**Background**

A start-up that surveys seabeds and inspects underwater structures needs its first vehicles in paying users' hands. The product is a twin-hull autonomous underwater vehicle, launched from small boats by one crane hook. Six are built a year by a small machine and sheet-metal shop. It has no budget for moulds or dies, and two fitters do all the assembly.

**Goals**

- Survey at 2 m/s for 8 hours.
- Hover, move sideways, turn on the spot, and climb or dive with level hulls.
- Give 90 N of bollard thrust from each thruster.
- Carry 5 kg of payload, with its electronics. The supplied heads are a forward sonar and an acoustic modem (each 56 mm across, 79 mm long, two M5 threads 40 mm apart), a velocity log (90 mm across, 50 mm high, looking down) and two side-scan arrays (400 x 28 x 11 mm).
- Come home after losing one battery or its power cable.
- Float up without power, in the sea and in fresh water.
- Keep the centre of gravity at least 100 mm below the centre of buoyancy.

**Constraints**

- Depth 500 m; pressure parts are proved at 63 bar.
- At most 1.75 m long, 280 mm wide when stowed and 1.25 m high, to fit the boat's cradle.
- At most 115 kg in air.
- 48 V supply, at most 570 W in all.
- The lifting point bears a snatch of 2,050 N. The vehicle may also be laid on its side while it hangs.
- Salt water for weeks at a time.
- A damaged thruster is changed on deck without opening a pressure housing.
- Mechanical parts and assembly cost at most €60,000 per vehicle, without sonars, batteries and electronics.

The designer's answer:

**What a survey day asks**

The hulls will be about 250 mm across, so their frontal area is 0.097 m². With a drag coefficient of 0.15, drag at 2 m/s is 0.5 x 1025 x 4 x 0.097 x 0.15 = 30 N. That is 60 W of useful power, or 150 W at 40 % efficiency. Electronics add 50 W, so eight hours take 1.6 kWh. I fit two packs of 1.3 kWh, because losing one must not strand the vehicle.

The structural cases are 63 bar, the 2,050 N snatch, and the vehicle on its side with the lower hull hanging from the upper one.

**One hull above the other**

Side by side, two hulls in 280 mm of width would be under 140 mm each, too thin for the packs, and would give little righting moment. I stack them 783 mm apart, with batteries and sonars below and light electronics and most of the foam above.

**Two thrusters that point anywhere**

Fixed thrusters for each direction would hover too, but most would idle and drag during a survey. I use two foil struts, 800 mm apart. Each turns ±180° and carries a thruster that pitches ±30°. With the struts turned opposite ways the horizontal thrusts cancel, and 2 x 90 x sin 30° = 90 N is left for climbing level, once each thruster gives its 90 N.

A thruster's tip lies 388 mm from its steering axis, so two tips that face each other still clear by 24 mm.

**Keeping 63 bar out**

Watertight outer hulls would need large, accurate pressure shells. I let the skins flood and put a plain 6061 tube in each hull. Two packs and an electronics case in line set its 638 mm length, and a pack's corners set the 180 mm bore. The wall is 8 mm, and 7 mm at the seals, where hoop stress is 6.3 x 98 / 7 = 88 MPa. I estimate buckling at 210 bar. The caps are 28 mm thick with two O-rings each.

Closed-cell foam of 300 kg/m³, rated for 500 m, fills the space round the tubes and in the fairings.

**The spar sets the foil's thickness**

A fixed tube in each foil ties the hulls together, and the foil turns round it on plastic bushes. On its side, half of a 60 kg lower hull acts 743 mm from the socket: 219 N m on a section modulus of 1,190 mm³, or 184 MPa. A 2 g snatch doubles that to 368 MPa. Annealed 316 would yield, so the spar is duplex 2205 with 450 MPa proof stress. Its 24 mm diameter and two 2 mm skins lead to a foil 31 mm thick.

**Turning a strut**

Broadside to 1.5 m/s, the foil needs about 5 N m and the thruster 4; I design for 12. A bronze pinion of 18 teeth drives an acetal gear of 48. The motor must give 12 x 18/48 = 4.5 N m, or 5.4 with losses, and is rated 7. Its 18 rpm turns the strut at 40°/s. At 2 m/s the same swing takes about 16 N m, the drive's peak, so full swings belong to low speed. A loose ring between two pins stops the strut at ±190°, which a single fixed stop couldn't allow.

**Pitching a thruster inside a thin foil**

A worm wheel on the pivot would take the middle out of the block that holds the pivot pin. An M8 screw runs up inside the foil instead and moves a crosshead, whose slot drives a pin 47 mm behind the pivot. I take 6 N m for the thruster's weight and the flow. At 30° that is 6 / (0.047 x cos 30°) = 147 N. At 20 % thread efficiency this takes 0.15 N m; with guide friction I allow 0.3 in all, and the gearmotor gives 0.4. The screw locks itself, so no brake is needed.

Two acetal screws of 2.5 mm hold the drive pin. They part at about 2 x 4.8 mm² x 55 MPa = 530 N, which is 530 x 47 / 321 = 78 N on the spinner. I accept that knocks will break them, since they are replaced from outside.

**One drive unit, used four times**

A dry drive at 500 m would put 5 MPa x 104 mm² = 520 N on its shaft and full depth on its seal. I fill the drives with oil, and a sprung piston keeps it 0.5 bar above the sea. The cost aim decides the next step: thrusters and steering share the same housing, can, nose, shaft and piston, so the shop makes 24 of each a year instead of two families of 12.

The gearmotor gives 1.5 N m at 900 rpm, which is 141 W. Ideal power for 90 N through a 210 mm disc is about 100 W, and a good open propeller takes some 1.6 times that, 160 W. The one drawn has 230 mm of pitch and gives, standing still, about 34 N per N m: 1.5 x 34 = 51 N. It must grow to about 270 mm, still within the 280 mm of width, where 90 N take 160 x 210 / 270 = 124 W; pitch and gear ratio must be worked out anew with it, for 2 m/s too.

**Skins and metalwork without moulds**

Laminated hulls would need moulds that six vehicles can't pay for. The shells are 4 mm ABS sheet, rolled hot. The four end fairings are printed in PA12 from one design. Round parts are turned; blocks and ribs are milled from two sides; hoops, fork arms and brackets are laser-cut. All four caps share one hole pattern, so one jig serves them.

Zinc anodes protect the blocks. Foils and thrusters turn on plastic and are electrically cut off, so each has its own.

**Power and leads that survive a full turn**

Each pack has its own bus, which runs up through one spar. Fuses and ideal diodes join them on the power board. At 570 W and 48 V one bus carries at most 12 A, under its 15 A fuse, but the peaks now allowed can trip its pack's 14 A breaker.

Thruster and pitch leads pass through the upper hub and take loose turns inside a drum, clear of the gear teeth. In the foil, the thruster's lead runs under a sheave on the crosshead, which takes up its slack as the thruster pitches. Two short hoses join the pitch actuator to its oil compensator and filling port.

Motors, controllers, bearings, seals, wet connectors and packs are bought.

**Building it and opening it**

1. Build the drive units, pitch actuators and foils on the bench.
2. Load the trays on the aft caps and slide the caps home along the rails. A blind connector closes at the fore end.
3. Bolt on the spar blocks, stand spars and struts on the lower hull, lower the upper hull onto them and tighten the nuts.
4. Add payload, strips, shells and fairings, then trim in a tank.

A thruster comes off by four M4 screws, and its lead is undone under the can's lid. Its oil must then be refilled. Opening a housing is slower: the hulls go into cradles, and skins and a strut come off. I accept that because the packs charge in place.

**Check against the brief**

- *Size:* met, at 1,582 x 249 x 1,128 mm against 1,750 x 280 x 1,250, measured to the top of the bus cable's loop.
- *Mass:* not shown. The budget is 95 kg; with all foam at 300 kg/m³ I expect about 102 kg. Under 115 that leaves 13 kg for the rest of the payload and for the ballast and foam still to come, whose mass must be worked out.
- *Depth:* to be tested at 63 bar. The ports raise the stress in the caps, which must be calculated first.
- *Speed and endurance:* to be tested. 2.6 kWh at 200 W gives 13 hours, but the drag is an estimate for bare hulls; struts, thrusters and cable loop must be added to it.
- *Thrust of 90 N:* missed with this propeller, at about 51 N; its successor is to be tested, with little margin.
- *Manoeuvres:* the ranges allow all of them; control is to be tested.
- *Payload:* partly met. The supplied heads and their electronics weigh 3.1 kg. The other 1.9 kg goes on the plate in the lower hull's tail, whose two M5 holes and plug opening are free, with 118 mm of room before the foam; it needs a new trim in the sea, and floats of its own in fresh water.
- *One battery or cable lost:* missed at peak load. As drawn, peaks take 2 x 6 + 4 x 0.6 + 1 = 15.4 A, over the pack's 14 A breaker. The lower current limits given under Power would keep the whole vehicle at 12 A, which one bus bears alone; the way home is to be tested. Losing the aft pack or its bus also cuts the sonars, velocity log and depth sensor, so the vehicle must float up and return on the surface. The single power board remains a common point.
- *Floating up:* to be tested. I estimate 1.6 kg of reserve in the sea, and 0.4 kg in fresh water with the trim weights off.
- *Centre of gravity 100 mm low:* missed. I estimate 67 mm; the vehicle is stable, but less stiff than asked. Ballast in the lower hull, and foam in the upper one to carry it, must add 33 mm; size, mass, spar stress and the 0.4 kg of reserve in fresh water have to be worked out again with them.
- *Power:* met at about 560 W with every motor at its rating, but missed in short peaks, which reach about 740 W with the 6 A now set for each thruster. Each thruster's driver must be limited to 4.2 A, beside the 0.6 A of each of the four for steering and pitch: (2 x 4.2 + 4 x 0.6) x 48 + 50 = 568 W at most. That spares only 2 W, so the electronics' 50 W must be measured. At 48 V that costs only thrust above the rating. While fresh packs give more than 48 V, the computer must lower the limits in proportion.
- *Lifting:* to be proved. The hoops' glue sees 0.11 MPa at 2,050 N. With the vehicle on its side the spars see 368 of their 450 MPa; eye, hoops and blocks have yet to be worked out for that position.
- *Thruster change:* met, though the new one is wired and filled with oil on deck.
- *Weeks in salt water:* to be tested, above all the anodes' life.
- *Cost:* not costed. The shared drive unit, rolled skins, printed fairings and common caps serve it, but parts and the two fitters' hours must be priced against €60,000 before release.

One more doubt: the forward sonar and the modem work through nylon fairings and the side-scan arrays through the ABS shell, so their ranges must be tested.

**Too little push, too little weight below, too much current**

Propeller and gearing, ballast and foam, and the thrusters' current limit aren't changed yet in the model that follows. All three hold up its release.

design.py (build123d, millimetres) builds the pieces and their assembly, and ends with product, the parts list, where each made piece names the folder of its shop programs. Its other words: bodies: what moves as one, the first standing still; joins: how the copies of a body hold; joints: a tree, each at 0 in the pose drawn; stops: copies that meet at the end of a range; loops: pins that close a linkage; couples: gears, screws, belts and cables; followers: pushed along until they touch; springs: their two ends; cables: drawn only; order: each copy with the way it comes from, and how far; show: about six seconds of the product at work; yearly: how many are made in a year; spec: the ratings, loads, sizes and flows of such a product; drives: what moves each axis; tools: tool points with their payload; balances: it walks, flies, swims or balances. Part 1 of 5:

FILE: design.py
"""Twin-hull survey AUV: two flooded pods on two steerable foil struts, each strut with a pitching thruster."""
import functools
import math
from typing import NamedTuple

from build123d import *


# ---------------------------------------------------------------- standard sizes
PITCH = {2: 0.4, 2.5: 0.45, 3: 0.5, 4: 0.7, 5: 0.8, 6: 1, 8: 1.25}  # ISO metric coarse
CLEAR = {2.5: 2.9, 3: 3.4, 4: 4.5, 5: 5.5, 6: 6.6, 8: 9}  # ISO 273 clearance holes
CAP_HEAD = {2.5: 4.5, 3: 5.5, 4: 7, 5: 8.5, 6: 10, 8: 13}  # ISO 4762 heads
SUNK_HEAD = 2.24  # ISO 10642 head, in thread diameters
EDGE = 0.5  # lead-in chamfer
PRESS = 0.01  # m6 pins over their H7 holes; half of it on k5 bearing seats
SLIP, OVERSIZE = 0.02, 0.08  # outer rings in their H7 seats; plastic bushes and the ridges of a grooved pin over their holes
BUSH_PLAY = 0.05  # in a plastic bush once it is pressed in, which closes its bore by its oversize

# ---------------------------------------------------------------- main sizes
POD_L, POD_R, POD_SPACING = 1582, 124.5, 783
STRUT_X = 400
KEEL = 20  # the velocity log stands out under the lower pod
LOW_Z = KEEL + POD_R
TOP_Z = LOW_Z + POD_SPACING
MID_Z = LOW_Z + POD_SPACING / 2
STEER_RANGE, PITCH_RANGE = 180, 30

# ---------------------------------------------------------------- pod skin; angles round a pod count from the side of the struts
SHELL_T = 4
SHELL_IN = POD_R - SHELL_T
NOSE_L, SEAM_X, SEAM_GAP = 220, 480, 0.6
SEAM_SCREW = 13  # screws each side of a seam
SEAM_ANGLES = (30, 90, 150, -30, -90, -150)
CAP_ANGLES = (30, 150, -30, -150)
SLOT_ANGLE = 16  # half the slot by which a shell slides past the struts
STRIP_T, STRIP_ANGLE, STRIP_SCREW = 6, 15.7, 11
VENT_L, VENT_D, VENT_PITCH, VENT_GROUPS, VENT_SQUARE = 728, 5, 50, 13, (11, 5)  # groups of five holes; their corners along the pod and in degrees
TOP_VENT, TOP_VENT_X, TOP_ANGLE = (36, 5), 37, 165  # slots and screws each side of the lifting eye
END_STRIP = (-44, 90)  # from the seam
END_VENTS, END_VENT_W, END_VENT_L = (36, 56, 76), 5, 44
DRAIN_D, DRAIN_X = 8, (45, 70)
PORT_X, PORT_ANGLE, PORT_D = 351, 160, 21  # cable ports in the upper shell, wide enough for a plug
LOOP_PORT_X, LOOP_PORT_D = 354, 27  # the two ports of the aft bus's loop pass its larger plug; the side one lies where its grommet clears the cap
GROMMET, LOOP_GROMMET = (PORT_D, 15, 26, 23, 4.6, 2), (LOOP_PORT_D, 15, 32, 29, 5, 2)  # hole, bore, flange, barb, groove, thickness of flange and barb
FRAME_R = SHELL_IN - 0.1

# ---------------------------------------------------------------- pressure housing and frame
TUBE_D, TUBE_BORE, TUBE_L, SEAL_BORE = 196, 180, 638, 182  # 77 MPa at the test pressure of 63 bar; it buckles at 210 bar
CAP_X, FLANGE_T, CAP_SPIGOT, CAP_RECESS_D, CAP_FLOOR = TUBE_L / 2, 18, 22, 164, 28
CAP_FACE = CAP_X + FLANGE_T
CAP_SCREW_X = CAP_X + FLANGE_T / 2
CAP_CORD, CAP_GROOVE_D, CAP_GROOVE_W, CAP_GROOVES = 3.5, 176.4, 4.7, (-16, -7.5)
UNF_D, UNF_PITCH = 11.11, 1.27  # 7/16-20 UNF bulkhead connectors
PORT_Y, PORT_Z = 64, 34
PORTS = [(side * PORT_Y, row * PORT_Z) for side in (1, -1) for row in (1, 0, -1)]
BUS_UNF, BUS_PORT = (19.05, 25.4 / 16), (PORT_Y, 0)  # this port is 3/4-16 UNF, for the bus's power connector
TEST_PORT = (47, -52)  # a seventh port, by which every housing is tested under vacuum and vented
JACK_R, JACK_ANGLES = 94.5, (0, 120, -120)  # three M5 screws, run onto the tube's end, draw the cap against the 1.7 kN of its O-rings
HOOP_X, HOOP_T, HOOP_BORE = 100, 15, TUBE_D + 0.2
NOTCH_W, NOTCH_R, RAIL_Y, ARRAY_R, ARRAY_ANGLE = 42, 4.5, 108, 107, 125
RING_W, RING_BORE = 44, 208
RAIL_L, RAIL_H, RAIL_T, RAIL_SCREW_Z, RING_SCREW_Z = 2 * SEAM_X - RING_W, 32, 8, 8, 9
RAIL_ROUND, RAIL_WAY = 3, (RAIL_H + 0.2, 2.6)  # the rails key each cap for its last 139 mm, long before O-ring or connector meet: width and corners of its notches
PAYLOAD_R, PAYLOAD_ANGLES, PAYLOAD_T = 112, (60, 120, -60, -120), 10
HEAD_SCREW_Y, HEAD_PLUG_WAY, TRIM_SCREW = 20, 22, (40, -72)
# Fore and aft weights of 0.74 kg, for the 500 m foam: with these the vehicle floats level by 1.6 kg in the sea, and with none by 0.4 kg in fresh water.
TRIM_T, TRIM_R, TRIM_TOP, TRIM_COUNTS = 10, 100, -32, (1, 1)
FOAM_GAP = 0.1  # for glue
FOAM_D, FOAM_L, FOAM_NOTCH, FOAM_X = 235, 70, (52, 9), (0.2, 108, 178.3, 248.6)
TAIL_FOAM, NOSE_FOAM = (150, 222), (80, 240)  # in the lower fairings, beyond the trim weights: from the seam, and diameter there
SONAR_WINDOW, NOSE_FOAM_END, NOSE_VENT_R = (78, 130, 30), 210, 93  # the cone that the sonar looks through: its throat, that from the seam, and its half angle
# The modem stands upright under the top of the upper bow, with water and the fairing alone above its horizon.
MODEM_X, MODEM_Z, MODEM_BRACKET, MODEM_BRACKET_T, MODEM_EAR = 62, 38, 70, 3, 7  # from the seam, and its foot over the pod's axis
BOW_FOAM, MODEM_WELL = (32, 82), (96, 76, 8)  # from the seam and its flat top, just under the transducer; end, width and floor of the well

# ---------------------------------------------------------------- spars and their blocks
SPAR_D, SPAR_BORE, SPAR_SEAT, SPAR_THREAD_L, SPAR_PITCH = 24, 14, 20, 13.5, 1.5  # 180 MPa when the lower pod hangs out sideways with its whole weight
SPAR_GROUND, SPAR_WAY, SPAR_FLATS = SPAR_D - 0.05, SPAR_D + 0.4, (22, 20)  # the flats hold it while its first nut is done up
SPAR_SOCKET = 60  # the full tube bends in this socket; its shoulder bears on the floor with 120 MPa when the nut has its 50 N m
BLOCK_H, BLOCK_W, BLOCK_FLANGE, BLOCK_WEB, BLOCK_FILLET = 80, 92, 16, 40, 9
BLOCK_BACK = CAP_FACE - STRUT_X
BLOCK_BOLT, BLOCK_DOWEL = (36, 26), (6, 16)
SPAR_FREE = (POD_SPACING - BLOCK_H) / 2
SPAR_SHOULDER, SPAR_END = SPAR_FREE + SPAR_SOCKET, SPAR_FREE + BLOCK_H + SPAR_THREAD_L
ANODE_X, BUTTON_ANODE = -24, (25, 5)  # foils and thrusters turn on plastic, so each has an anode of its own
LUG_R, LUG_Z, LUG_FOOT, LUG_BACK, SLEEVE_D = 28, 30, 15, 26, 32
STEER_STOP, STOP_PIN, STOP_R, STOP_T = 190, (6, 20), 29, 8  # a loose ring between a pin in the hub and one in the block stops the foil here

# ---------------------------------------------------------------- foil: the section runs aft from the nose, as (radius, angle) or (None, length)
FOIL_H, FOIL_NOSE, SKIN_T = 515, 54, 2
FLANK = ((7, 74), (None, 3), (205, 16), (None, 19), (440, 11), (None, 28))
NOTCH_X, NOTCH_H = -100, 170
PIVOT_X, PIVOT_BLOCK_X, PIVOT_BLOCK_H, PIVOT_BLOCK_W, BLOCK_PLAY = -67, -32, 68, 50, 0.3
RIVET_X, RIVET_Z, RIVET_PITCH, RIVETS, RIVET_D = -131, 102, 28, 6, 3
EDGE_STRIP, EDGE_STRIP_Z = (-125, -137), 95
FAIRLEAD_X, FAIRLEAD_END, FAIRLEAD_W, FAIRLEAD_H = -120, -134, 13, 5  # at the foot of the notch
FAIRLEAD_WAY, FAIRLEAD_BEND_Z = 5.6, -9.5
# The crosshead carries a sheave in the lead's loop, and so pays out 94 mm and draws them back as the span to the gland changes by 97.
SHEAVE_Z, SHEAVE_T, SHEAVE_GROOVE, SHEAVE_PIN = -171, 7, (5.5, 2), (5, 16)
CARRIER_SOCKET, CARRIER_STRAP, KEEPER_T, KEEPER_GAP, CORD_GRIP = 13, 14, 4, 0.5, (19, 20)
CARRIER_SHIFT = 2  # its flanks are a rib's, moved this far forward, which leaves them 0.4 clear of the skin
RIB_PLAY, END_RIB_T, NOTCH_RIB_T, END_RIB_TAIL, NOTCH_RIB_TAIL = 0.1, 16, 12, -122, -116.5
LEAD_X, LEAD_HOLE, PITCH_LEAD_X, PITCH_LEAD_HOLE, PITCH_LEAD_SLOT = -21, 6, -28, 5, 13  # cable ways
RIB_DRAINS = (-54, -88)
END_RIB_SCREWS, NOTCH_RIB_SCREWS, TONGUE_SCREW_Z, TONGUE_X = (-43, -78), (-26, -70), 20, 30
COLLAR_D, COLLAR_T = 70, 6.5
HUB_D, HUB_L, HUB_FLOOR, HUB_SCREWS = 65, 48, 6, ((24, 0), (-25, 9), (-25, -9))
HUB_ANODE = (30, 33)  # from the axis and from the foil: it passes 2 mm inside the shell
HUB_BUSH = (SPAR_D, 27, 21.5, 32, 1.5)  # bore, outside, length, flange, its thickness
HUB_TOP = FOIL_H / 2 + HUB_L
STOP_RING_L = SPAR_FREE - HUB_TOP - HUB_BUSH[4] - 0.05  # the foil's weight rests on this ring
SLEEVE_L = STOP_RING_L - 0.5  # the foil's end play

# ---------------------------------------------------------------- steering gear
MODULE, GEAR_TEETH, PINION_TEETH, BACKLASH = 2, 48, 18, 0.15
CENTRES = MODULE * (GEAR_TEETH + PINION_TEETH) / 2
GEAR_T, GEAR_RECESS, GEAR_BORE, GEAR_SCREW_R, GEAR_SCREW_ANGLES = 12, 3, 33, 24, (55, 115, -55, -115)
GEAR_DOWEL, DOWEL_SEAT = (6, 16), 10  # the stop pins sit as deep
GEAR_TOP = HUB_TOP - GEAR_RECESS + GEAR_T
TRACK_D, TRACK_BORE, TRACK_T, TRACK_SCREW_R = 88, 68, 5, 38  # magnetic ring
READER_Z, READER_SCREW_Y, READER_L = 70, 12, 18.2
TRACK_Z, TRACK_BOSS = POD_SPACING / 2 - READER_Z - TRACK_T / 2 - (GEAR_TOP - GEAR_T), (63, 86, 7.5)  # a boss holds the ring level with its reader; its pilot centres ring and drum
DRUM_H, DRUM_WALL, DRUM_FLOOR = 25.5, 1.5, 2.5  # on that ring; it keeps the leads' loose turns off teeth, drive and reader

# ---------------------------------------------------------------- pitch linkage
CRANK, DRIVE_PIN_D, PIVOT_D, PIVOT_L = 47, 8, 10, 65
# Two fitted acetal screws hold the drive pin. Their plain shanks fill reamed holes in arm and pin, so that they can't bend; a knock on the thruster shears them, and they are renewed from outside.
SHEAR_D, SHEAR_SHANK, SHEAR_THREAD, SHEAR_L, SHEAR_HEAD, SHEAR_SLOT = 2.5, 8.5, 2, 14, 6.7, (1, 1)
SHEAR_SEAT, SHEAR_TAP = 4, 9  # depths of the shank's seat and of the thread in each end of the drive pin
ROD_X, ROD_D, ROD_L = -110, 8, 76
CROSSHEAD_H, CROSSHEAD_W, CROSSHEAD_T = 121, 18, 12
ROD_SEAT, ROD_STUD, BOSS_X, BOSS_H = 12, 9, -122, 20
SCREW_X, CROSSHEAD_ARM, NUT_W, NUT_H, POCKET_W, POCKET_Z = -45, 26, 14, 16, 14, 7.5
NUT_Z = (CROSSHEAD_H - CROSSHEAD_ARM) / 2
LEAD_SCREW_D, JOURNAL_D, TIP_D, TIP_L = 8, 8.1, 5, 9
RIB_TOP = NOTCH_H / 2 + NOTCH_RIB_T
PITCH_D, PITCH_NOSE, PITCH_THREAD, PITCH_SEAL, PITCH_MOTOR_THREAD = 25, 16, 22, 22.4, 18
PITCH_BEARING, PITCH_SEAT, SCREW_COLLAR = (8, 16, 5), 6, (14, 2.5)  # an F8-16M thrust bearing of 5 kN each side of the screw's collar
PITCH_CAN, PITCH_HEAD_L, PITCH_MOTOR_D, PITCH_MOTOR_END = (15.5, 124), 29.5, 20, 110.5
# The actuator is full of oil, which a compensator keeps 0.5 bar above the sea, so that depth loads neither seal nor bearing.
# Its level pin and the plug for vacuum test and filling lie flush in the top of the foil, and stand clear of the pod when the strut is turned across.
SCREW_SEAL_Z, PITCH_FLATS, PITCH_FLAT_H, HOSE_PORT, ELBOW = -3, 22, (7, 5), 3, (5.5, 7)
COMPENSATOR_X, COMPENSATOR, COMPENSATOR_NECK, FILL_X, NIPPLE = -68, (16, 50), 10, -100, (8, 3, 8)
ARM_FRONT, ARM_END, ARM_H, ARM_T, ARM_SCREW_Z = -41, -194, 50, 6, 18
ARM_Y = PIVOT_BLOCK_W / 2 + 0.2
ARM_BUSH = (PIVOT_D, 12, 7, 18, 1)
YOKE_X, YOKE_L, YOKE_H, YOKE_D = -213, 30, 56, 68
ARM_SCREW_X = (ARM_END + YOKE_X + YOKE_L) / 2

# ---------------------------------------------------------------- drive unit: z runs from the yoke's rear face toward the propeller
# It is full of oil, which a sprung piston keeps 0.5 bar above the sea. The can is keyed in yoke or lug, which sets its gland, and the housing is screwed onto it from behind.
# The lead is then wired through the can's open end, which that piston and the lid close.
DRIVE_D, HOUSING_L, CAN_END, CAN_ROUND, NOSE_SHOULDER = 48, 43, -71, 4, 66
SPIGOT_D, CAN_THREAD, MOTOR_BORE, CAN_BORE, WIRING_D = 44, 42, 36.4, 38, 35
SPIGOT_SEAL, SPIGOT_RELIEF, SPIGOT_L, SEAL_GROOVE, GROOVE_W = 5.5, 2, 13, 2.9, 2.7  # the ends of can and housing, from the mouths that take them; O-rings of 2 mm cord
HOUSING_KEY, KEYWAY_R = (4, 16), 23.8  # takes the motor's reaction into yoke or lug
PIN_HOLE, LID_PIN_R, NOSE_PIN_R = 4, 16, 19.5  # for pin spanners: nose and housing are done up as one, to 40 N m and with threadlocker
LID_Z, LID_FLOOR, PISTON_Z, PISTON_L, PISTON_STROKE, PISTON_RECESS = -61.5, -68.5, -62.5, 8, 4, (30, 5.5)  # 4.5 ml of stroke
PISTON_PLAY = 0.35  # room for the acetal to grow when it is warm and wet
OIL_PORT, OIL_PORT_Z, OIL_PORT_SEAT = 5, 22, 22.5
MOTOR_D, MOTOR_FACE, MOTOR_L, MOTOR_PILOT, MOTOR_PCD, WEB_T = 36, 44, 80, 22, 28, 4  # the usual flange of a 36 mm planetary gearmotor
CONTROLLER_D, CONTROLLER_T, CONTROLLER_SCREW, CONTROLLER_PLUG = 32, 10, 11, (10, 14, 9)
GLAND_Z, GLAND_THREAD, GLAND_THREAD_L, GLAND_SEAT, GLAND_H, GLAND_FLATS, GLAND_BELL = -51, 10, 6, 22.8, 5, 14, 4
SHAFT_D, SHAFT, SHAFT_SEAL_Z, NOSE_D, NOSE_END = 10, (62.5, 132), 101.5, 31, 105
SHAFT_BEARING, BEARING_Z = (12, 24, 6), (79, 91)  # 6901
SEAL_TRACK, SEAL_GLAND, WHEEL_SEAT, SHAFT_THREAD = 11.5, (14.7, 2.2), 11, 8  # each step is thinner than the last, so that neither bearing nor thread scores track or O-ring
COUPLING_D, COUPLING, SET_SCREW_Z, KEY_Z, KEY = 18, (48, 76), 54.5, 69.5, (3, 12)  # DIN 6885 key
CROSS_PIN_Z, CROSS_PIN, WHEEL = 108.5, (4, 20), (106, 120)
NUT_SEAT = WHEEL[1] + 0.1  # washer and nut, at 8 N m, bear on the shaft's shoulder here, and not on the wheel or its pin
BLADE_Z, BLADES, PROP_PHASE = 82, 3, (-37, -31)
PROP_PITCH, PROP_RIM, PROP_PILOT = 230, 123, 36
BLADE = ((20, 25, 7, 0), (34, 25.5, 5.4, -1), (48, 26, 4.4, -1.5), (62, 25.5, 3.7, 0), (76, 23.5, 3.1, 3.5), (88, 19.5, 2.6, 9), (97, 14, 2.1, 16), (102, 7, 1.6, 22))  # radius, chord, thickness, skew
SPINNER_TIP, SPINNER_ROUND, SPINNER_SEAT = 175, 32, 146

# ---------------------------------------------------------------- fittings on the pods
EYE_L, EYE_H, EYE_T, EYE_LEG, EYE_WINDOW, EYE_TAB = 200, 58, 10, 14, 96, (80, 22)
BASE_L, BASE_W, BASE_T, BASE_Z, BASE_SCREW_Y = 226, 44, 8, 118, 14
COVER_D, COVER_TOP, COVER_SCREW_R, COVER_SCREW_COUNT = 84, 128, 33, 6
ANTENNA_D, ANTENNA_H, ANTENNA_Z, ANTENNA_HOLE = 40, 10, 116, 48  # just under the cover's roof, above the waterline
TETHER_FOOT, TETHER_W, TETHER_T, TETHER_H, TETHER_Z = (-23, 82), 26, 5, 33, 20  # from the seam
TETHER_THREAD = 10  # the enable plug is off in three turns
LOG_D, LOG_H, LOG_SCREW, LOG_BRACKET_T, LOG_BOLT = 90, 50, (20, 30), 5, (25, -72)

# ---------------------------------------------------------------- cables: diameters, and the radius of their bends in diameters
BUS, TETHER_LEAD, LOOP_H = 11, 9, 70
DRIVE_LEAD, PITCH_LEAD, SENSOR_LEAD, PIGTAIL, BUS_CORE, PROBE_WIRE, HOSE, BEND = 5, 4, 5, 4, 3, 1.5, 3, 3.6

# ---------------------------------------------------------------- inside the housings
TRAY = (CAP_FLOOR - CAP_FACE, 280)
TRAY_T, TRAY_W, TRAY_Z, TRAY_LIP, TRAY_END_W, TRAY_END_TOP, TRAY_SCREW_Z, TRAY_STEP = 3, 124, -42, 19, 90, 38, 22, 26
GUIDE_T = 15
# Two bearers carry the packs' tray when it hangs on its cap: its 40 N m give them 40 MPa.
BEARER_Y, BEARER_T, BEARER_POST, BEARER_TOP, BEARER_SCREW_Z, BEARER_HEEL = 50, 8, 20, 26, 18, (14, -59)
BEARER_L, BEARER_DEPTHS, BEARER_TIP_SCREW = 277, (23, 10), -40
RACK_Z, RACK_SCREW_Y, RACK_FLANGE, RACK_BODY, RACK_NOSE, RACK_PIN = 57, 28, (68, 20, 3), (46, 16), (30, 10, 12), (4, 16, 19)  # the blind-mate connector between the tray and the fore cap
RACK_FLOAT = 2.5  # its halves mate with this gap, give or take 2
PROBE_X, PROBE_FOOT, PROBE_GAP = 260, (24, 12, 6), 1  # a leak probe near each end reaches this near the bottom of the bore: 11 ml wet it
PACK, PACK_X, PACK_SCREW = (220, 124, 100), (-173, 157), (95, 40)
BOX_X, BOX_SCREW = {"Computer": -8, "Attitude sensor": 100, "Radio": 200}, 22
BOARD, BOARD_X, BOARD_SCREW, STANDOFF, HEADER_H = (160, 110, 1.6), -165, (75, 48), 10, 12
BOARD_PLUGS = {"aft bus": (-71, 14), "aft thruster": (-54, 45), "aft pitch": (-22, 45), "fore steering": (22, 45), "computer": (54, 45),
               "fore bus": (-71, -14), "aft tether": (-54, -45), "aft steering": (-22, -45), "fore pitch": (22, -45), "fore thruster": (54, -45), "packs": (-73, 0)}


# ================================================================ helpers
class Bore(NamedTuple):
    """A round hole. Its place lies at the mouth, with z pointing out of the work."""
    place: Location
    d: float
    depth: float
    pitch: float = 0
    blind: bool = False
    reamed: bool = False
    sink: float = 0
    recess: tuple = ()

    @property
    def core(self):
        return round((self.d - self.pitch) * 20) / 20 if self.pitch else self.d

    @property
    def drilled(self):
        return self.depth + 3 * self.pitch * self.blind


def plain(places, d, depth, **kind):
    return [Bore(place, d, depth, **kind) for place in places]


def tapped(places, d, depth, blind=True, pitch=None):
    return plain(places, d, depth, pitch=pitch or PITCH[d], blind=blind)


def sunk(places, screw, depth):
    return plain(places, CLEAR[screw], depth, sink=round(SUNK_HEAD * screw + 0.05, 1))


def facing(at, out):
    """A place whose z points along out."""
    return Plane(at, z_dir=out).location


def radial(x, angle, r):
    return Pos(x, 0, 0) * Rot(-angle, 0, 0) * Pos(0, 0, r)


def on_flats(points, z, out=1):
    return [facing((x, y, z), (0, 0, out)) for x, y in points]


def on_end(points, x, out=1):
    return [facing((x, y, z), (out, 0, 0)) for y, z in points]


def polar(r, angle):
    return r * math.cos(math.radians(angle)), r * math.sin(math.radians(angle))


def corners(a, b):
    return [(i * a, j * b) for i in (1, -1) for j in (1, -1)]


def half_section(*points, along=Axis.Z):
    """The sketch of a turned piece, from corners (diameter, place on the axis[, chamfer])."""
    flat = [(z, d / 2) if along == Axis.X else (d / 2, z) for d, z, *_ in points]
    with BuildSketch() as section:
        Polygon(*flat, align=None)
        for spot, point in zip(flat, points):
            if len(point) > 2:
                chamfer(section.vertices().sort_by_distance(spot)[0], point[2])
    return section.sketch if along == Axis.X else Plane.XZ * section.sketch


def groove(land, floor, middle, width):
    """The four corners of a groove, in rising order."""
    return (land, middle - width / 2), (floor, middle - width / 2), (floor, middle + width / 2), (land, middle + width / 2)


@functools.cache
def drill_body(d, core, depth, drilled, blind, sink, recess):
    mouth = [(sink, 2), (sink, 0), (d, (d - sink) / 2)] if sink else [(recess[0], 2), (recess[0], -recess[1]), (d, -recess[1])] if recess else [(d, 2)]
    if not blind:
        end = [(d, -depth - 1), (0, -depth - 1)]
    else:
        end = [(d, -depth), *([(core, -depth), (core, -drilled)] if drilled > depth else []), (0, -drilled - 0.3 * core)]
    with BuildPart() as body:
        revolve(half_section((0, 2), *mouth, *end), Axis.Z)
    return body.part


def holes(bores):
    return [b.place * drill_body(b.d, b.core, b.depth, b.drilled, b.blind, b.sink, b.recess) for b in bores]


def teeth(count):
    """The sketch of an involute spur gear, 20 degrees, with a tooth on +x."""
    pitch_r = MODULE * count / 2
    base, tip, root = pitch_r * math.cos(math.radians(20)), pitch_r + MODULE, pitch_r - 1.25 * MODULE
    involute = lambda r: math.degrees(math.tan(math.acos(base / r)) - math.acos(base / r))
    half = lambda r: math.degrees((math.pi * MODULE / 2 - BACKLASH) / 2 / pitch_r) + involute(pitch_r) - involute(max(r, base))
    foot = max(base, root)
    with BuildSketch() as wheel:
        with BuildLine():
            for middle in (360 * k / count for k in range(count)):
                for side in (-1, 1):
                    ThreePointArc(*[polar(r, middle + side * half(r)) for r in (foot, (foot + tip) / 2, tip)])
                    if foot > root:
                        Line(polar(root, middle + side * half(root)), polar(foot, middle + side * half(root)))
                RadiusArc(polar(tip, middle - half(tip)), polar(tip, middle + half(tip)), -tip)
                RadiusArc(polar(root, middle + half(root)), polar(root, middle + 360 / count - half(root)), -root)
        make_face()
    return wheel.sketch


# ================================================================ pod skin
def rolled(x0, x1, thickness, first, last):
    """A sheet rolled round the pod's axis between two angles."""
    with BuildPart() as sheet:
        with BuildSketch(Plane(Rot(90 - last, 0, 0))):
            with Locations((x0, SHELL_IN)):
                Rectangle(x1 - x0, thickness, align=Align.MIN)
        revolve(axis=Axis.X, revolution_arc=last - first)
    return sheet.part


def window(x, angle, length, width, oval=False):
    """The room of an opening that is cut before rolling, so that its walls point at the pod's axis."""
    with BuildPart() as room:
        for r in (SHELL_IN - 15, POD_R + 5):
            with BuildSketch(Plane(radial(x, angle, r))):
                across = 2 * r * math.tan(math.asin(width / 2 / SHELL_IN))
                Ellipse(length / 2, across / 2) if oval else Rectangle(length, across)
        loft(ruled=True)
    return room.part


SHELL_END = SEAM_X - SEAM_GAP / 2
SHELL_SCREWS = [radial(end * x, a, POD_R) for end in (1, -1) for x, angles in ((SEAM_X - SEAM_SCREW, SEAM_ANGLES), (CAP_SCREW_X, CAP_ANGLES)) for a in angles]
CABLE_PORTS = [radial(x, a, POD_R) for x, a in ((-PORT_X, PORT_ANGLE), (PORT_X, PORT_ANGLE))]  # the tether's, and a spare one
LOOP_PORTS = [radial(x, a, POD_R) for x, a in ((-LOOP_PORT_X, -PORT_ANGLE), (-STRUT_X, 180))]
TOP_SCREWS = [radial(x, a, POD_R) for x, a in corners(HOOP_X, TOP_ANGLE)]
COVER_SCREWS = [polar(COVER_SCREW_R, 360 * k / COVER_SCREW_COUNT) for k in range(COVER_SCREW_COUNT)]
LOWER_SHELL_BORES = [*sunk(SHELL_SCREWS, 4, SHELL_T),
                     *plain([radial(x, 180, POD_R) for x in (-2 * HOOP_X, 0, 2 * HOOP_X, PORT_X, STRUT_X)], 2 * DRAIN_D, SHELL_T)]  # drains
UPPER_SHELL_BORES = [*sunk(SHELL_SCREWS + TOP_SCREWS, 4, SHELL_T),
                     *plain(CABLE_PORTS, PORT_D, SHELL_T), *plain(LOOP_PORTS, LOOP_PORT_D, SHELL_T),
                     *plain([radial(SEAM_SCREW - SEAM_X, 180, POD_R)], CLEAR[4], SHELL_T),
                     *plain([facing((STRUT_X + x, y, -math.sqrt(POD_R**2 - y**2)), (0, 0, -1)) for x, y in COVER_SCREWS], 2.3, SHELL_T)]
LOWER_WINDOWS = [(-STRUT_X, 180, LOG_D + 3, LOG_D + 3, True)]
UPPER_WINDOWS = [(STRUT_X, 180, ANTENNA_HOLE, ANTENNA_HOLE, True), (0, 180, BASE_L + 1, BASE_W + 1, False),
                 *[(x, a % 360, *TOP_VENT, False) for x, a in corners(TOP_VENT_X, TOP_ANGLE)]]


def shell(bores, windows):
    with BuildPart() as part:
        add(rolled(-SHELL_END, SHELL_END, SHELL_T, SLOT_ANGLE, 360 - SLOT_ANGLE))
        add([window(*size) for size in windows], mode=Mode.SUBTRACT)
        add(holes(bores), mode=Mode.SUBTRACT)
    return part.part


def make_lower_shell():
    return shell(LOWER_SHELL_BORES, LOWER_WINDOWS)


def make_upper_shell():
    return shell(UPPER_SHELL_BORES, UPPER_WINDOWS)


NOSE_X = POD_L / 2 - NOSE_L - SEAM_X
FAIRING_SCREWS = [radial(SEAM_SCREW, a, POD_R) for a in SEAM_ANGLES]


def nose(start, inset):
    """The half section of a rounded end, from the seam."""
    with BuildSketch() as section:
        with Locations((NOSE_X, 0)):
            Ellipse(NOSE_L - inset, POD_R - inset)
            Rectangle(NOSE_L, POD_R, align=Align.MIN, mode=Mode.INTERSECT)
            Rectangle(NOSE_X - start, POD_R - inset, align=(Align.MAX, Align.MIN))
    return section.sketch


def make_end_fairing():
    with BuildPart() as part:
        revolve(nose(SEAM_GAP / 2, 0), Axis.X)
        revolve(nose(0, SHELL_T), Axis.X, mode=Mode.SUBTRACT)
        add(window(0, 0, 2 * END_STRIP[1] + 1, 2 * SHELL_IN * math.sin(math.radians(SLOT_ANGLE))), mode=Mode.SUBTRACT)
        add(holes([*sunk(FAIRING_SCREWS, 4, SHELL_T), *plain([radial(SEAM_SCREW, 180, POD_R)], CLEAR[4], SHELL_T),
                   *plain([radial(x, 180, POD_R) for x in DRAIN_X], DRAIN_D, SHELL_T)]), mode=Mode.SUBTRACT)
    return part.part


STRIP_R = SHELL_IN + STRIP_T
VENT_SCREW_X = (-CAP_SCREW_X, -HOOP_X, HOOP_X, CAP_SCREW_X)
VENT_SCREWS = [radial(x, side * STRIP_SCREW, STRIP_R) for x in VENT_SCREW_X for side in (1, -1)]
VENTS = [((k - VENT_GROUPS // 2) * VENT_PITCH + x, a) for k in range(VENT_GROUPS) for x, a in [(0, 0), *corners(*VENT_SQUARE)]]
END_STRIP_SCREWS = [radial(x, a, STRIP_R) for x, a in corners(SEAM_SCREW, STRIP_SCREW)]
VENT_STRIP_BORES, END_STRIP_BORES = sunk(VENT_SCREWS, 4, STRIP_T), sunk(END_STRIP_SCREWS, 4, STRIP_T)


def make_vent_strip():
    with BuildPart() as part:
        add(rolled(-VENT_L / 2, VENT_L / 2, STRIP_T, -STRIP_ANGLE, STRIP_ANGLE))
        add(holes([*VENT_STRIP_BORES, *plain([radial(x, a, STRIP_R) for x, a in VENTS], VENT_D, STRIP_T)]), mode=Mode.SUBTRACT)
    return part.part


def make_end_strip():
    with BuildPart() as part:
        add(rolled(*END_STRIP, STRIP_T, -STRIP_ANGLE, STRIP_ANGLE))
        add([window(x, 0, END_VENT_W, END_VENT_L) for x in END_VENTS], mode=Mode.SUBTRACT)
        add(holes(END_STRIP_BORES), mode=Mode.SUBTRACT)
    return part.part


def make_foam_block():
    with BuildPart() as part:
        revolve(nose(RING_W / 2 + 0.2, SHELL_T + FOAM_GAP), Axis.X)
    return part.part


def bow_foam_blank():
    return nose(BOW_FOAM[0], SHELL_T + FOAM_GAP)


def modem_well():
    end, width, _ = MODEM_WELL
    with BuildSketch() as well:
        with Locations((end, 0)):
            RectangleRounded(end - BOW_FOAM[0] + 20, width, 12, align=(Align.MAX, Align.CENTER))
    return well.sketch


def make_bow_foam():
    with BuildPart() as part:
        revolve(bow_foam_blank(), Axis.X)
        split(bisect_by=Plane.XY.offset(BOW_FOAM[1]), keep=Keep.BOTTOM)
        extrude(Pos(0, 0, MODEM_WELL[2]) * modem_well(), POD_R, mode=Mode.SUBTRACT)
    return part.part


def fairing_foam(start, d, end):
    with BuildPart() as part:
        revolve(nose(0, SHELL_T + FOAM_GAP), Axis.X)
        revolve(half_section((0, start), (d, start), (d, end), (0, end), along=Axis.X), Axis.X, mode=Mode.INTERSECT)
    return part.part


def make_tail_foam():
    return fairing_foam(*TAIL_FOAM, POD_L)


NOSE_FOAM_BORES = plain(on_end([(0, side * NOSE_VENT_R) for side in (1, -1)], NOSE_FOAM_END), DRAIN_D + 2, NOSE_FOAM_END - NOSE_FOAM[0])  # vent and drain


def make_nose_foam():
    start, (throat, cone, angle) = NOSE_FOAM[0], SONAR_WINDOW
    with BuildPart() as part:
        add(fairing_foam(*NOSE_FOAM, NOSE_FOAM_END))
        revolve(half_section((0, start), (throat, start), (throat, cone), (throat + 2 * (NOSE_FOAM_END - cone) * math.tan(math.radians(angle)), NOSE_FOAM_END), (0, NOSE_FOAM_END), along=Axis.X),
                Axis.X, mode=Mode.SUBTRACT)
        add(holes(NOSE_FOAM_BORES), mode=Mode.SUBTRACT)
    return part.part


# ================================================================ pressure housing and frame
def make_pressure_tube():
    end = lambda s: [(TUBE_BORE, s * (CAP_X - CAP_SPIGOT - 4)), (SEAL_BORE, s * (CAP_X - CAP_SPIGOT - 2)), (SEAL_BORE, s * (CAP_X - 3)),
                     (SEAL_BORE + 2.2, s * CAP_X), (TUBE_D, s * CAP_X, 1)]  # 20 degree lead-in for the O-rings
    with BuildPart() as part:
        revolve(half_section(*end(1), *end(-1)[::-1], along=Axis.X), Axis.X)
    return part.part


def notch_pair(angle, floor, width, radius):
    """Seen along the pod, y to the right."""
    with BuildSketch() as notches:
        with Locations(*[Rot(0, 0, -side * angle) * Pos(0, floor) for side in (1, -1)]):
            RectangleRounded(width, 30, radius, align=(Align.CENTER, Align.MIN))
    return notches.sketch


def rim_notches(width=NOTCH_W, radius=NOTCH_R):
    """Notches for the rails, and for the side-scan arrays and their cables."""
    with BuildSketch() as notches:
        add([notch_pair(90, RAIL_Y, width, radius), notch_pair(ARRAY_ANGLE, ARRAY_R, width, radius)])
    return notches.sketch


def cap_notches():
    """Those that slide on the rails, and those for the arrays' cables."""
    return Plane.YZ * notch_pair(90, RAIL_Y, *RAIL_WAY), Plane.YZ * notch_pair(ARRAY_ANGLE, ARRAY_R, NOTCH_W, NOTCH_R)


CAP_FACE_BORES = [*tapped(on_end([port for port in (*PORTS, TEST_PORT) if port != BUS_PORT], FLANGE_T), UNF_D, CAP_FLOOR, False, UNF_PITCH),
                  *tapped(on_end([BUS_PORT], FLANGE_T), BUS_UNF[0], CAP_FLOOR, False, BUS_UNF[1]),
                  *tapped(on_end([polar(JACK_R, 90 - a) for a in JACK_ANGLES], FLANGE_T), 5, FLANGE_T, False),
                  *tapped(on_end(corners(*BLOCK_BOLT), FLANGE_T), 8, 16),
                  *plain(on_end([(side * BLOCK_BOLT[0], 0) for side in (1, -1)], FLANGE_T), BLOCK_DOWEL[0], BLOCK_DOWEL[1] / 2 + EDGE, blind=True, reamed=True),
                  *tapped(on_end([(side * READER_SCREW_Y, READER_Z) for side in (1, -1)], FLANGE_T), 4, 11),
                  *tapped(on_end([(side * LOG_BOLT[0], LOG_BOLT[1]) for side in (1, -1)], FLANGE_T), 6, 14)]
CAP_JIG_BORES = [*tapped([radial(FLANGE_T / 2, a, FRAME_R) for a in (*CAP_ANGLES, STRIP_SCREW, -STRIP_SCREW)], 4, 14),
                 *tapped([facing((FLANGE_T / 2, y, z), (0, y, 0)) for y, z in corners(RAIL_Y, RAIL_SCREW_Z)], 5, 14),
                 *tapped(on_end([(0, side * TRAY_SCREW_Z) for side in (1, -1)], FLANGE_T - CAP_FLOOR, -1), 6, 15),
                 *tapped(on_end(corners(RACK_SCREW_Y, RACK_Z) + corners(BEARER_Y, BEARER_SCREW_Z), FLANGE_T - CAP_FLOOR, -1), 4, 11)]


def make_end_cap():
    spigot, floor = SEAL_BORE - 0.15, FLANGE_T - CAP_FLOOR
    with BuildPart() as part:
        revolve(half_section((0, floor), (CAP_RECESS_D, floor, 2), (CAP_RECESS_D, -CAP_SPIGOT, EDGE), (spigot, -CAP_SPIGOT, 1),
                             *[corner for x in CAP_GROOVES for corner in groove(spigot, CAP_GROOVE_D, x, CAP_GROOVE_W)],
                             (spigot, 0), (2 * FRAME_R, 0, 1), (2 * FRAME_R, FLANGE_T, 1), (0, FLANGE_T), along=Axis.X), Axis.X)
        for notches in cap_notches():
            extrude(notches, FLANGE_T, dir=(1, 0, 0), mode=Mode.SUBTRACT)
        add(holes(CAP_FACE_BORES + CAP_JIG_BORES), mode=Mode.SUBTRACT)
    return part.part


HOOP_BORES = [*tapped([radial(0, side * a, FRAME_R) for a in (STRIP_SCREW, TOP_ANGLE) for side in (1, -1)], 4, 14),
              *tapped([radial(0, side * 90, RAIL_Y) for side in (1, -1)], 5, RAIL_Y - HOOP_BORE / 2, False),
              *tapped([radial(0, side * ARRAY_ANGLE, ARRAY_R) for side in (1, -1)], 4, ARRAY_R - HOOP_BORE / 2, False),
              *tapped(on_flats([(0, side * BASE_SCREW_Y) for side in (1, -1)], -BASE_Z, -1), 6, 21.5, False)]


def hoop_outline(bore=HOOP_BORE):
    with BuildSketch() as outline:
        Circle(FRAME_R)
        strip, top = (polar(FRAME_R, a)[1] for a in (STRIP_ANGLE - 1, TOP_ANGLE - 4))
        Polygon((strip, FRAME_R), (-strip, FRAME_R), (-top, -FRAME_R), (top, -FRAME_R), align=None, mode=Mode.INTERSECT)  # pads for the vent strip and the shell
        Circle(FRAME_R - 0.5)
        Circle(bore / 2, mode=Mode.SUBTRACT)
        add(rim_notches(), mode=Mode.SUBTRACT)
        with Locations((0, -BASE_Z)):
            Rectangle(2 * BASE_W, BASE_T, align=(Align.CENTER, Align.MAX), mode=Mode.SUBTRACT)  # seat of the lifting eye
    return outline.sketch


def make_hoop():
    with BuildPart() as part:
        extrude(Plane.YZ * hoop_outline(), HOOP_T / 2, both=True)
        add(holes(HOOP_BORES), mode=Mode.SUBTRACT)
    return part.part


def make_foam_ring():
    bore = TUBE_D + 2 * FOAM_GAP
    with BuildPart() as part:
        revolve(half_section((bore, 0, 1), (FOAM_D, 0), (FOAM_D, FOAM_L), (bore, FOAM_L, 1), along=Axis.X), Axis.X)
        extrude(Plane.YZ * rim_notches(*FOAM_NOTCH), FOAM_L, dir=(1, 0, 0), mode=Mode.SUBTRACT)
    return part.part


RING_SCREWS = on_end(corners(RAIL_Y + RAIL_T / 2, RING_SCREW_Z), RING_W / 2)
RING_RECESS = 6
PAYLOAD_SCREWS = [polar(PAYLOAD_R, 90 - a) for a in PAYLOAD_ANGLES]
RING_FACE_BORES = [*plain(RING_SCREWS, CLEAR[4], RING_W, recess=(8, RING_RECESS)), *tapped(on_end(PAYLOAD_SCREWS, RING_W / 2), 5, 17)]
RING_JIG_BORES = tapped([radial(side * SEAM_SCREW, a, FRAME_R) for side in (1, -1) for a in (*SEAM_ANGLES, STRIP_SCREW, -STRIP_SCREW, 180)], 4, FRAME_R - RING_BORE / 2, False)


def make_seam_ring():
    with BuildPart() as part:
        revolve(half_section((RING_BORE, -RING_W / 2, EDGE), (2 * FRAME_R, -RING_W / 2, 1), (2 * FRAME_R, RING_W / 2, 1), (RING_BORE, RING_W / 2, EDGE), along=Axis.X), Axis.X)
        add(holes(RING_FACE_BORES + RING_JIG_BORES), mode=Mode.SUBTRACT)
    return part.part


RAIL_CAP_SCREWS = [facing((x, RAIL_T / 2, z), (0, 1, 0)) for x, z in corners(CAP_SCREW_X, RAIL_SCREW_Z)]
RAIL_HOOP_SCREWS = [facing((side * HOOP_X, RAIL_T / 2, 0), (0, 1, 0)) for side in (1, -1)]
RAIL_BORES = [*sunk(RAIL_CAP_SCREWS + RAIL_HOOP_SCREWS, 5, RAIL_T), *tapped([facing((x, 0, z), (x, 0, 0)) for x, z in corners(RAIL_L / 2, RING_SCREW_Z)], 4, 14)]


def make_rail():
    with BuildPart() as part:
        with BuildSketch(Plane.YZ):
            RectangleRounded(RAIL_T, RAIL_H, RAIL_ROUND)
        extrude(amount=RAIL_L / 2, both=True)
        add(holes(RAIL_BORES), mode=Mode.SUBTRACT)
    return part.part


BLOCK_BOLTS = on_end(corners(*BLOCK_BOLT), BLOCK_BACK + BLOCK_FLANGE)
BLOCK_DOWELS = on_end([(side * BLOCK_BOLT[0], 0) for side in (1, -1)], BLOCK_BACK, -1)
ANODE_SEAT = facing((ANODE_X, BLOCK_WEB / 2, 0), (0, 1, 0))
LUG_TOP, LUG_RECESS = LUG_Z + YOKE_L, DRIVE_D + 1
BLOCK_JIG_BORES = [*plain(BLOCK_BOLTS, CLEAR[8], BLOCK_FLANGE), *plain(BLOCK_DOWELS, BLOCK_DOWEL[0] + 0.05, BLOCK_DOWEL[1] / 2 + EDGE, blind=True, reamed=True), *tapped([ANODE_SEAT], 6, 15)]
STOP_PIN_BORE = Bore(Pos(-GEAR_SCREW_R, 0, BLOCK_H / 2), STOP_PIN[0], DOWEL_SEAT + EDGE, blind=True, reamed=True)


def spar_socket(side):
    """In the block's upper (1) or lower (-1) face."""
    return Bore(facing((0, 0, side * BLOCK_H / 2), (0, 0, side)), SPAR_SEAT + 0.2, BLOCK_H, recess=(SPAR_D, SPAR_SOCKET))


def rims(part, d):
    """The round edges of that diameter, from the lowest up."""
    return part.edges().filter_by(GeomType.CIRCLE).filter_by(lambda edge: abs(2 * edge.radius - d) < 0.01).sort_by(Axis.Z)


def keyway(z):
    """The room for a motor can's key, toward +x, from z up."""
    with BuildPart() as room:
        with Locations((0, 0, z)):
            Box(KEYWAY_R, HOUSING_KEY[0] + 0.05, YOKE_L, align=(Align.MIN, Align.CENTER, Align.MIN))
    return room.part


def block_outline(lug=False):
    with BuildSketch() as outline:
        with Locations((BLOCK_BACK, 0)):
            Rectangle(BLOCK_FLANGE, BLOCK_W, align=(Align.MIN, Align.CENTER))
            Rectangle(CENTRES * lug - BLOCK_BACK, BLOCK_WEB, align=(Align.MIN, Align.CENTER))
        with Locations((CENTRES * lug, 0)):
            Circle(LUG_R if lug else BLOCK_WEB / 2)
        fillet([v for v in outline.vertices() if abs(abs(v.Y) - BLOCK_WEB / 2) < 0.01 and abs(v.X) > 1], BLOCK_FILLET)
    return outline.sketch


def lug_outline():
    with BuildSketch() as outline:
        add(block_outline(True))
        with Locations((LUG_BACK, 0)):
            Rectangle(2 * CENTRES, BLOCK_W, align=(Align.MIN, Align.CENTER), mode=Mode.INTERSECT)  # leaves room for a socket on the spar's nut
    return outline.sketch


def make_spar_block():
    with BuildPart() as part:
        extrude(block_outline(), BLOCK_H / 2, both=True)
        add(holes([spar_socket(1), STOP_PIN_BORE, *BLOCK_JIG_BORES]), mode=Mode.SUBTRACT)
        chamfer(rims(part, SPAR_D)[-1], EDGE)
    return part.part


def make_steering_block():
    with BuildPart() as part:
        extrude(block_outline(), BLOCK_H / 2, both=True)
        extrude(Pos(0, 0, LUG_FOOT) * block_outline(True), BLOCK_H / 2 - LUG_FOOT)
        extrude(Pos(0, 0, LUG_FOOT) * lug_outline(), LUG_TOP - LUG_FOOT)
        seat = Bore(facing((CENTRES, 0, LUG_FOOT), (0, 0, -1)), SPIGOT_D, LUG_TOP - LUG_FOOT, recess=(LUG_RECESS, LUG_Z - LUG_FOOT))
        add(holes([seat, spar_socket(-1), *BLOCK_JIG_BORES]), mode=Mode.SUBTRACT)
        chamfer([*rims(part, SPIGOT_D), rims(part, SPAR_D)[0]], EDGE)
        add(Pos(CENTRES, 0, 0) * Rot(0, 0, -90) * keyway(LUG_Z), mode=Mode.SUBTRACT)
    return part.part


def flats(across, z0, z1):
    """The room of two spanner flats that face +y and -y."""
    with BuildPart() as room:
        with Locations(*[(0, side * across, (z0 + z1) / 2) for side in (1, -1)]):
            Box(2 * across, across, z1 - z0)
    return room.part


def make_spar():
    seat = SPAR_SEAT - 0.03
    end = lambda s: [(SPAR_GROUND, s * SPAR_SHOULDER, 0.3), (seat, s * SPAR_SHOULDER), (seat, s * SPAR_END, 1), (SPAR_BORE, s * SPAR_END, EDGE)]
    with BuildPart() as part:
        revolve(half_section(*end(1), *end(-1)[::-1]), Axis.Z)
        add(flats(SPAR_FLATS[0], -SPAR_FLATS[1] / 2, SPAR_FLATS[1] / 2), mode=Mode.SUBTRACT)
    return part.part


SLEEVE_BORE = SPAR_D + 0.2


def make_spar_sleeve():
    with BuildPart() as part:
        revolve(half_section((SLEEVE_BORE, 0, EDGE), (SLEEVE_D, 0, EDGE), (SLEEVE_D, SLEEVE_L, EDGE), (SLEEVE_BORE, SLEEVE_L, EDGE)), Axis.Z)
    return part.part


def stop_sector(middle):
    """Each of the ring's two sectors leaves its pin half of the foil's whole swing."""
    half = 180 - STEER_STOP / 2 - math.degrees(math.asin(STOP_PIN[0] / 2 / GEAR_SCREW_R))
    with BuildSketch() as sector:
        Polygon((0, 0), *[polar(2 * STOP_R, middle + k * half) for k in (-1, 0, 1)], align=None)
        Circle(STOP_R, mode=Mode.INTERSECT)
        Circle(SLEEVE_D / 2)
        fillet([sector.vertices().sort_by_distance(polar(SLEEVE_D / 2, middle + k * half))[0] for k in (-1, 1)], 4.5)
    return sector.sketch


def make_stop_ring():
    with BuildPart() as part:
        Cylinder(SLEEVE_D / 2, STOP_RING_L, align=(Align.CENTER, Align.CENTER, Align.MIN))
        extrude(stop_sector(0), STOP_T)
        extrude(Pos(0, 0, STOP_RING_L) * stop_sector(-90), -STOP_T)
        add(holes([Bore(Pos(0, 0, STOP_RING_L), SLEEVE_BORE, STOP_RING_L)]), mode=Mode.SUBTRACT)
        chamfer(rims(part, SLEEVE_BORE), EDGE)
    return part.part


# ================================================================ foil
def flank(inset=0.0):
    """One side of the foil's section, inset from its outside: (start, end, radius or None, heading at the start)."""
    at, heading, out = Vector(FOIL_NOSE - inset, 0), 90, []
    for radius, size in FLANK:
        if radius:
            end = at + Vector(polar(radius - inset, heading + 90)) + Vector(polar(radius - inset, heading + size - 90))
        else:
            end = at + Vector(polar(size, heading))
        out.append((at, end, radius and radius - inset, heading))
        at, heading = end, heading + (size if radius else 0)
    return out

def on_flank(x, inset=0.0):
    """The point of the flank at x, and the way that it faces."""
    start, _, radius, heading = next(part for part in flank(inset) if part[1].X <= x)
    if not radius:
        return start + Vector(polar((x - start.X) / math.cos(math.radians(heading)), heading)), Vector(polar(1, heading - 90))
    centre = start + Vector(polar(radius, heading + 90))
    out = Vector(x - centre.X, math.sqrt(radius**2 - (x - centre.X) ** 2))
    return centre + out, out / radius


def on_skin(xs, zs, inset=0.0):
    return [facing((at.X, side * at.Y, z), (out.X, side * out.Y, 0)) * Pos(0, 0, -inset) for z in zs for x in xs for at, out in [on_flank(x)] for side in (1, -1)]


def foil_section(inset, tail=None):
    """The sketch of all that lies inside the inset flanks, back to tail."""
    with BuildSketch() as section:
        with BuildLine():
            for start, end, radius, _ in flank(inset):
                RadiusArc(start, end, -radius) if radius else Line(start, end)
            mirror(about=Plane.XZ)
            Line(end, (end.X, -end.Y))
        make_face()
        if tail:
            with Locations((tail, 0)):
                Rectangle(FOIL_H, FOIL_H, align=(Align.MIN, Align.CENTER), mode=Mode.INTERSECT)
    return section.sketch


END_RIB_Z, NOTCH_RIB_Z = (FOIL_H - END_RIB_T) / 2, (NOTCH_H + NOTCH_RIB_T) / 2
SKIN_SCREWS = [*on_skin(NOTCH_RIB_SCREWS[:1], (TONGUE_SCREW_Z, -TONGUE_SCREW_Z)), *on_skin(NOTCH_RIB_SCREWS, (NOTCH_RIB_Z, -NOTCH_RIB_Z)), *on_skin(END_RIB_SCREWS, (END_RIB_Z, -END_RIB_Z))]
RIVET_ROW = [RIVET_Z + k * RIVET_PITCH for k in range(RIVETS)]
RIVET_GRIP, RIVET_HEAD = 2 * on_flank(RIVET_X)[0].Y, 5.2
RIVET_PLACES = [facing((RIVET_X, side * RIVET_GRIP / 2, end * z), (0, side, 0)) for side in (1, -1) for end in (1, -1) for z in RIVET_ROW]
SKIN_BORES = [*sunk(SKIN_SCREWS, 3, SKIN_T), *plain(RIVET_PLACES, RIVET_D + 0.1, SKIN_T, sink=RIVET_HEAD)]
SKIN_CUTS = ((NOTCH_X, NOTCH_H), (PIVOT_BLOCK_X, PIVOT_BLOCK_H))


def make_foil_skin():
    with BuildPart() as part:
        with BuildSketch():
            with BuildLine():
                for start, end, radius, _ in (*flank(), *flank(SKIN_T)):
                    RadiusArc(start, end, -radius) if radius else Line(start, end)
                Line(flank()[-1][1], end)
                mirror(about=Plane.XZ)
            make_face()
        extrude(amount=FOIL_H / 2, both=True)
        with BuildSketch(Plane.XZ):
            for x, height in SKIN_CUTS:
                with Locations((x, 0)):
                    Rectangle(FOIL_H, height, align=(Align.MAX, Align.CENTER))
        extrude(amount=PIVOT_BLOCK_W, both=True, mode=Mode.SUBTRACT)
        add(holes(SKIN_BORES), mode=Mode.SUBTRACT)
    return part.part


EDGE_STRIP_L = FOIL_H / 2 - EDGE_STRIP_Z
EDGE_STRIP_SECTION = [(x - RIVET_X, side * (on_flank(x, SKIN_T)[0].Y - 0.02)) for x, side in zip((*EDGE_STRIP, *EDGE_STRIP[::-1]), (1, 1, -1, -1))]
EDGE_STRIP_BORES = plain([facing((0, on_flank(RIVET_X, SKIN_T)[0].Y, z - EDGE_STRIP_Z), (0, 1, 0)) for z in RIVET_ROW], RIVET_D + 0.1, RIVET_GRIP - 2 * SKIN_T)


def make_edge_strip():
    with BuildPart() as part:
        with BuildSketch():
            Polygon(*EDGE_STRIP_SECTION, align=None)
        extrude(amount=EDGE_STRIP_L, dir=(0, 0, 1))
        add(holes(EDGE_STRIP_BORES), mode=Mode.SUBTRACT)
    return part.part


RIB_INSET = SKIN_T + RIB_PLAY


def make_fairlead():
    """Lines the foil's mouth, and bears the thruster's lead on a round-bottomed saddle as it slides in and out."""
    stem, floor, half = EDGE_STRIP_Z - NOTCH_H / 2 - 0.3, BEND * DRIVE_LEAD - FAIRLEAD_WAY / 2, FAIRLEAD_WAY / 2
    with BuildPart() as passage:
        with BuildSketch(Plane.XZ):
            with Locations((-half - floor, FAIRLEAD_BEND_Z)):
                Rectangle(3 * floor, 4 * floor, align=(Align.MIN, Align.CENTER))
                Circle(floor, mode=Mode.SUBTRACT)
                Rectangle(floor, 2 * floor, align=(Align.MIN, Align.MAX), mode=Mode.SUBTRACT)
        extrude(amount=half, both=True)
        fillet([edge for edge in passage.edges() if abs(edge.center().Y) > 1 and -floor < edge.center().X < 0 and edge.center().Z < floor], DRIVE_LEAD / 2)
    with BuildPart() as part:
        with BuildSketch():
            add(Pos(-FAIRLEAD_X, 0) * foil_section(RIB_INSET, FAIRLEAD_END))
            with Locations((NOTCH_RIB_TAIL - 0.3 - FAIRLEAD_X, 0)):
                Rectangle(FOIL_H, FOIL_H, align=(Align.MIN, Align.CENTER), mode=Mode.SUBTRACT)
        extrude(amount=-stem)
        with Locations((FAIRLEAD_END - FAIRLEAD_X, 0, 0)):
            Box(FAIRLEAD_X - FAIRLEAD_END, FAIRLEAD_W, FAIRLEAD_H, align=(Align.MIN, Align.CENTER, Align.MIN))
        fillet(part.edges().group_by(Axis.Z)[-1], 2)
        add(passage.part, mode=Mode.SUBTRACT)
    return part.part


SHEAVE_X, SHEAVE_R = (FAIRLEAD_X + SCREW_X) / 2, (SCREW_X - FAIRLEAD_X) / 2  # to the middle of the lead
SHEAVE_FLOOR, SHEAVE_BORE = SHEAVE_R - DRIVE_LEAD / 2, SHEAVE_PIN[0] + 0.1


def sheave_blank():
    rim = 2 * (SHEAVE_FLOOR + SHEAVE_GROOVE[1])
    return half_section((SHEAVE_BORE, -SHEAVE_T / 2, 0.3), (rim, -SHEAVE_T / 2), (rim, SHEAVE_T / 2), (SHEAVE_BORE, SHEAVE_T / 2, 0.3))


def make_sheave():
    with BuildPart() as part:
        revolve(sheave_blank(), Axis.Z)
        Torus(SHEAVE_FLOOR + SHEAVE_GROOVE[0] / 2, SHEAVE_GROOVE[0] / 2, mode=Mode.SUBTRACT)
    return part.part


CARRIER_TOP = CARRIER_SOCKET - CROSSHEAD_H / 2 - ROD_L
CARRIER_BORES = [Bore(Pos(ROD_X, 0, CARRIER_TOP), ROD_D - 0.1, CARRIER_SOCKET, blind=True, reamed=True, sink=ROD_D + 0.7),
                 Bore(facing((SHEAVE_X, SHEAVE_PIN[1] / 2, SHEAVE_Z), (0, 1, 0)), SHEAVE_PIN[0], SHEAVE_PIN[1], reamed=True)]


def make_sheave_carrier():
    """Pushed onto the lower guide rod, where the lead's pull keeps it; its foot closes under the sheave and keeps the lead in the groove."""
    room, back, half = SHEAVE_R + DRIVE_LEAD / 2 + KEEPER_GAP, ROD_X - ROD_D / 2 - 2.5, CARRIER_STRAP / 2
    foot = SHEAVE_Z - room - KEEPER_T
    with BuildPart() as part:
        with BuildSketch(Plane.XZ) as outline:
            Polygon((back, CARRIER_TOP), (back, CARRIER_TOP - CARRIER_SOCKET - 6), (SHEAVE_X - half, SHEAVE_Z - half), (SHEAVE_X - half, foot), (SHEAVE_X + half, foot),
                    (SHEAVE_X + half, SHEAVE_Z + half), (ROD_X + CARRIER_STRAP, CARRIER_TOP), align=None)
            fillet(outline.vertices(), 2)
        extrude(amount=SHEAVE_PIN[1] / 2, both=True)
        extrude(Pos(CARRIER_SHIFT, 0) * foil_section(RIB_INSET), FOIL_H / 2, both=True, mode=Mode.INTERSECT)
        with Locations((SHEAVE_X, 0, SHEAVE_Z)):
            Cylinder(room, SHEAVE_T + 0.6, rotation=(90, 0, 0), mode=Mode.SUBTRACT)
        add(holes(CARRIER_BORES), mode=Mode.SUBTRACT)
    return part.part


def cable_ways(z, depth):
    return [*plain(on_flats([(LEAD_X, 0)], z), LEAD_HOLE, depth), *plain(on_flats([(PITCH_LEAD_X, 0)], z), PITCH_LEAD_HOLE, depth)]


FILL_BORE = Bore(Pos(FILL_X, 0, END_RIB_T / 2), OIL_PORT, END_RIB_T, PITCH[OIL_PORT], recess=(11, 3.5))
END_RIB_BORES = [*plain([Pos(0, 0, END_RIB_T / 2)], SPAR_WAY, END_RIB_T), cable_ways(END_RIB_T / 2, END_RIB_T)[0], FILL_BORE,
                 *tapped([Pos(COMPENSATOR_X, 0, END_RIB_T / 2)], COMPENSATOR_NECK, END_RIB_T, False, 1),
                 *tapped(on_flats(HUB_SCREWS, END_RIB_T / 2), 4, END_RIB_T, False), *plain(on_flats([(x, 0) for x in RIB_DRAINS], END_RIB_T / 2), DRAIN_D, END_RIB_T)]
END_RIB_JIG_BORES = tapped(on_skin(END_RIB_SCREWS, [0], RIB_INSET), 3, 7)
NOTCH_RIB_BORES = [*plain([Pos(0, 0, NOTCH_RIB_T / 2)], SPAR_WAY, NOTCH_RIB_T), cable_ways(NOTCH_RIB_T / 2, NOTCH_RIB_T)[0],
                   *tapped([Pos(SCREW_X, 0, NOTCH_RIB_T / 2)], PITCH_NOSE, NOTCH_RIB_T, False, 1.5),
                   *plain([Pos(ROD_X, 0, NOTCH_RIB_T / 2)], ROD_D + 0.1, NOTCH_RIB_T, reamed=True), *plain(on_flats([(26, 0), (RIB_DRAINS[1], 0)], NOTCH_RIB_T / 2), DRAIN_D, NOTCH_RIB_T)]
LOCK_SCREW, LOCK_Y = (4, 5), on_flank(SCREW_X, RIB_INSET)[0].Y  # locks the pitch head in its rib, and is kept in by the skin
NOTCH_RIB_JIG_BORES = [*tapped(on_skin(NOTCH_RIB_SCREWS, [0], RIB_INSET), 3, 7), *tapped([facing((SCREW_X, LOCK_Y, 0), (0, 1, 0))], LOCK_SCREW[0], LOCK_Y - PITCH_NOSE / 2, False)]
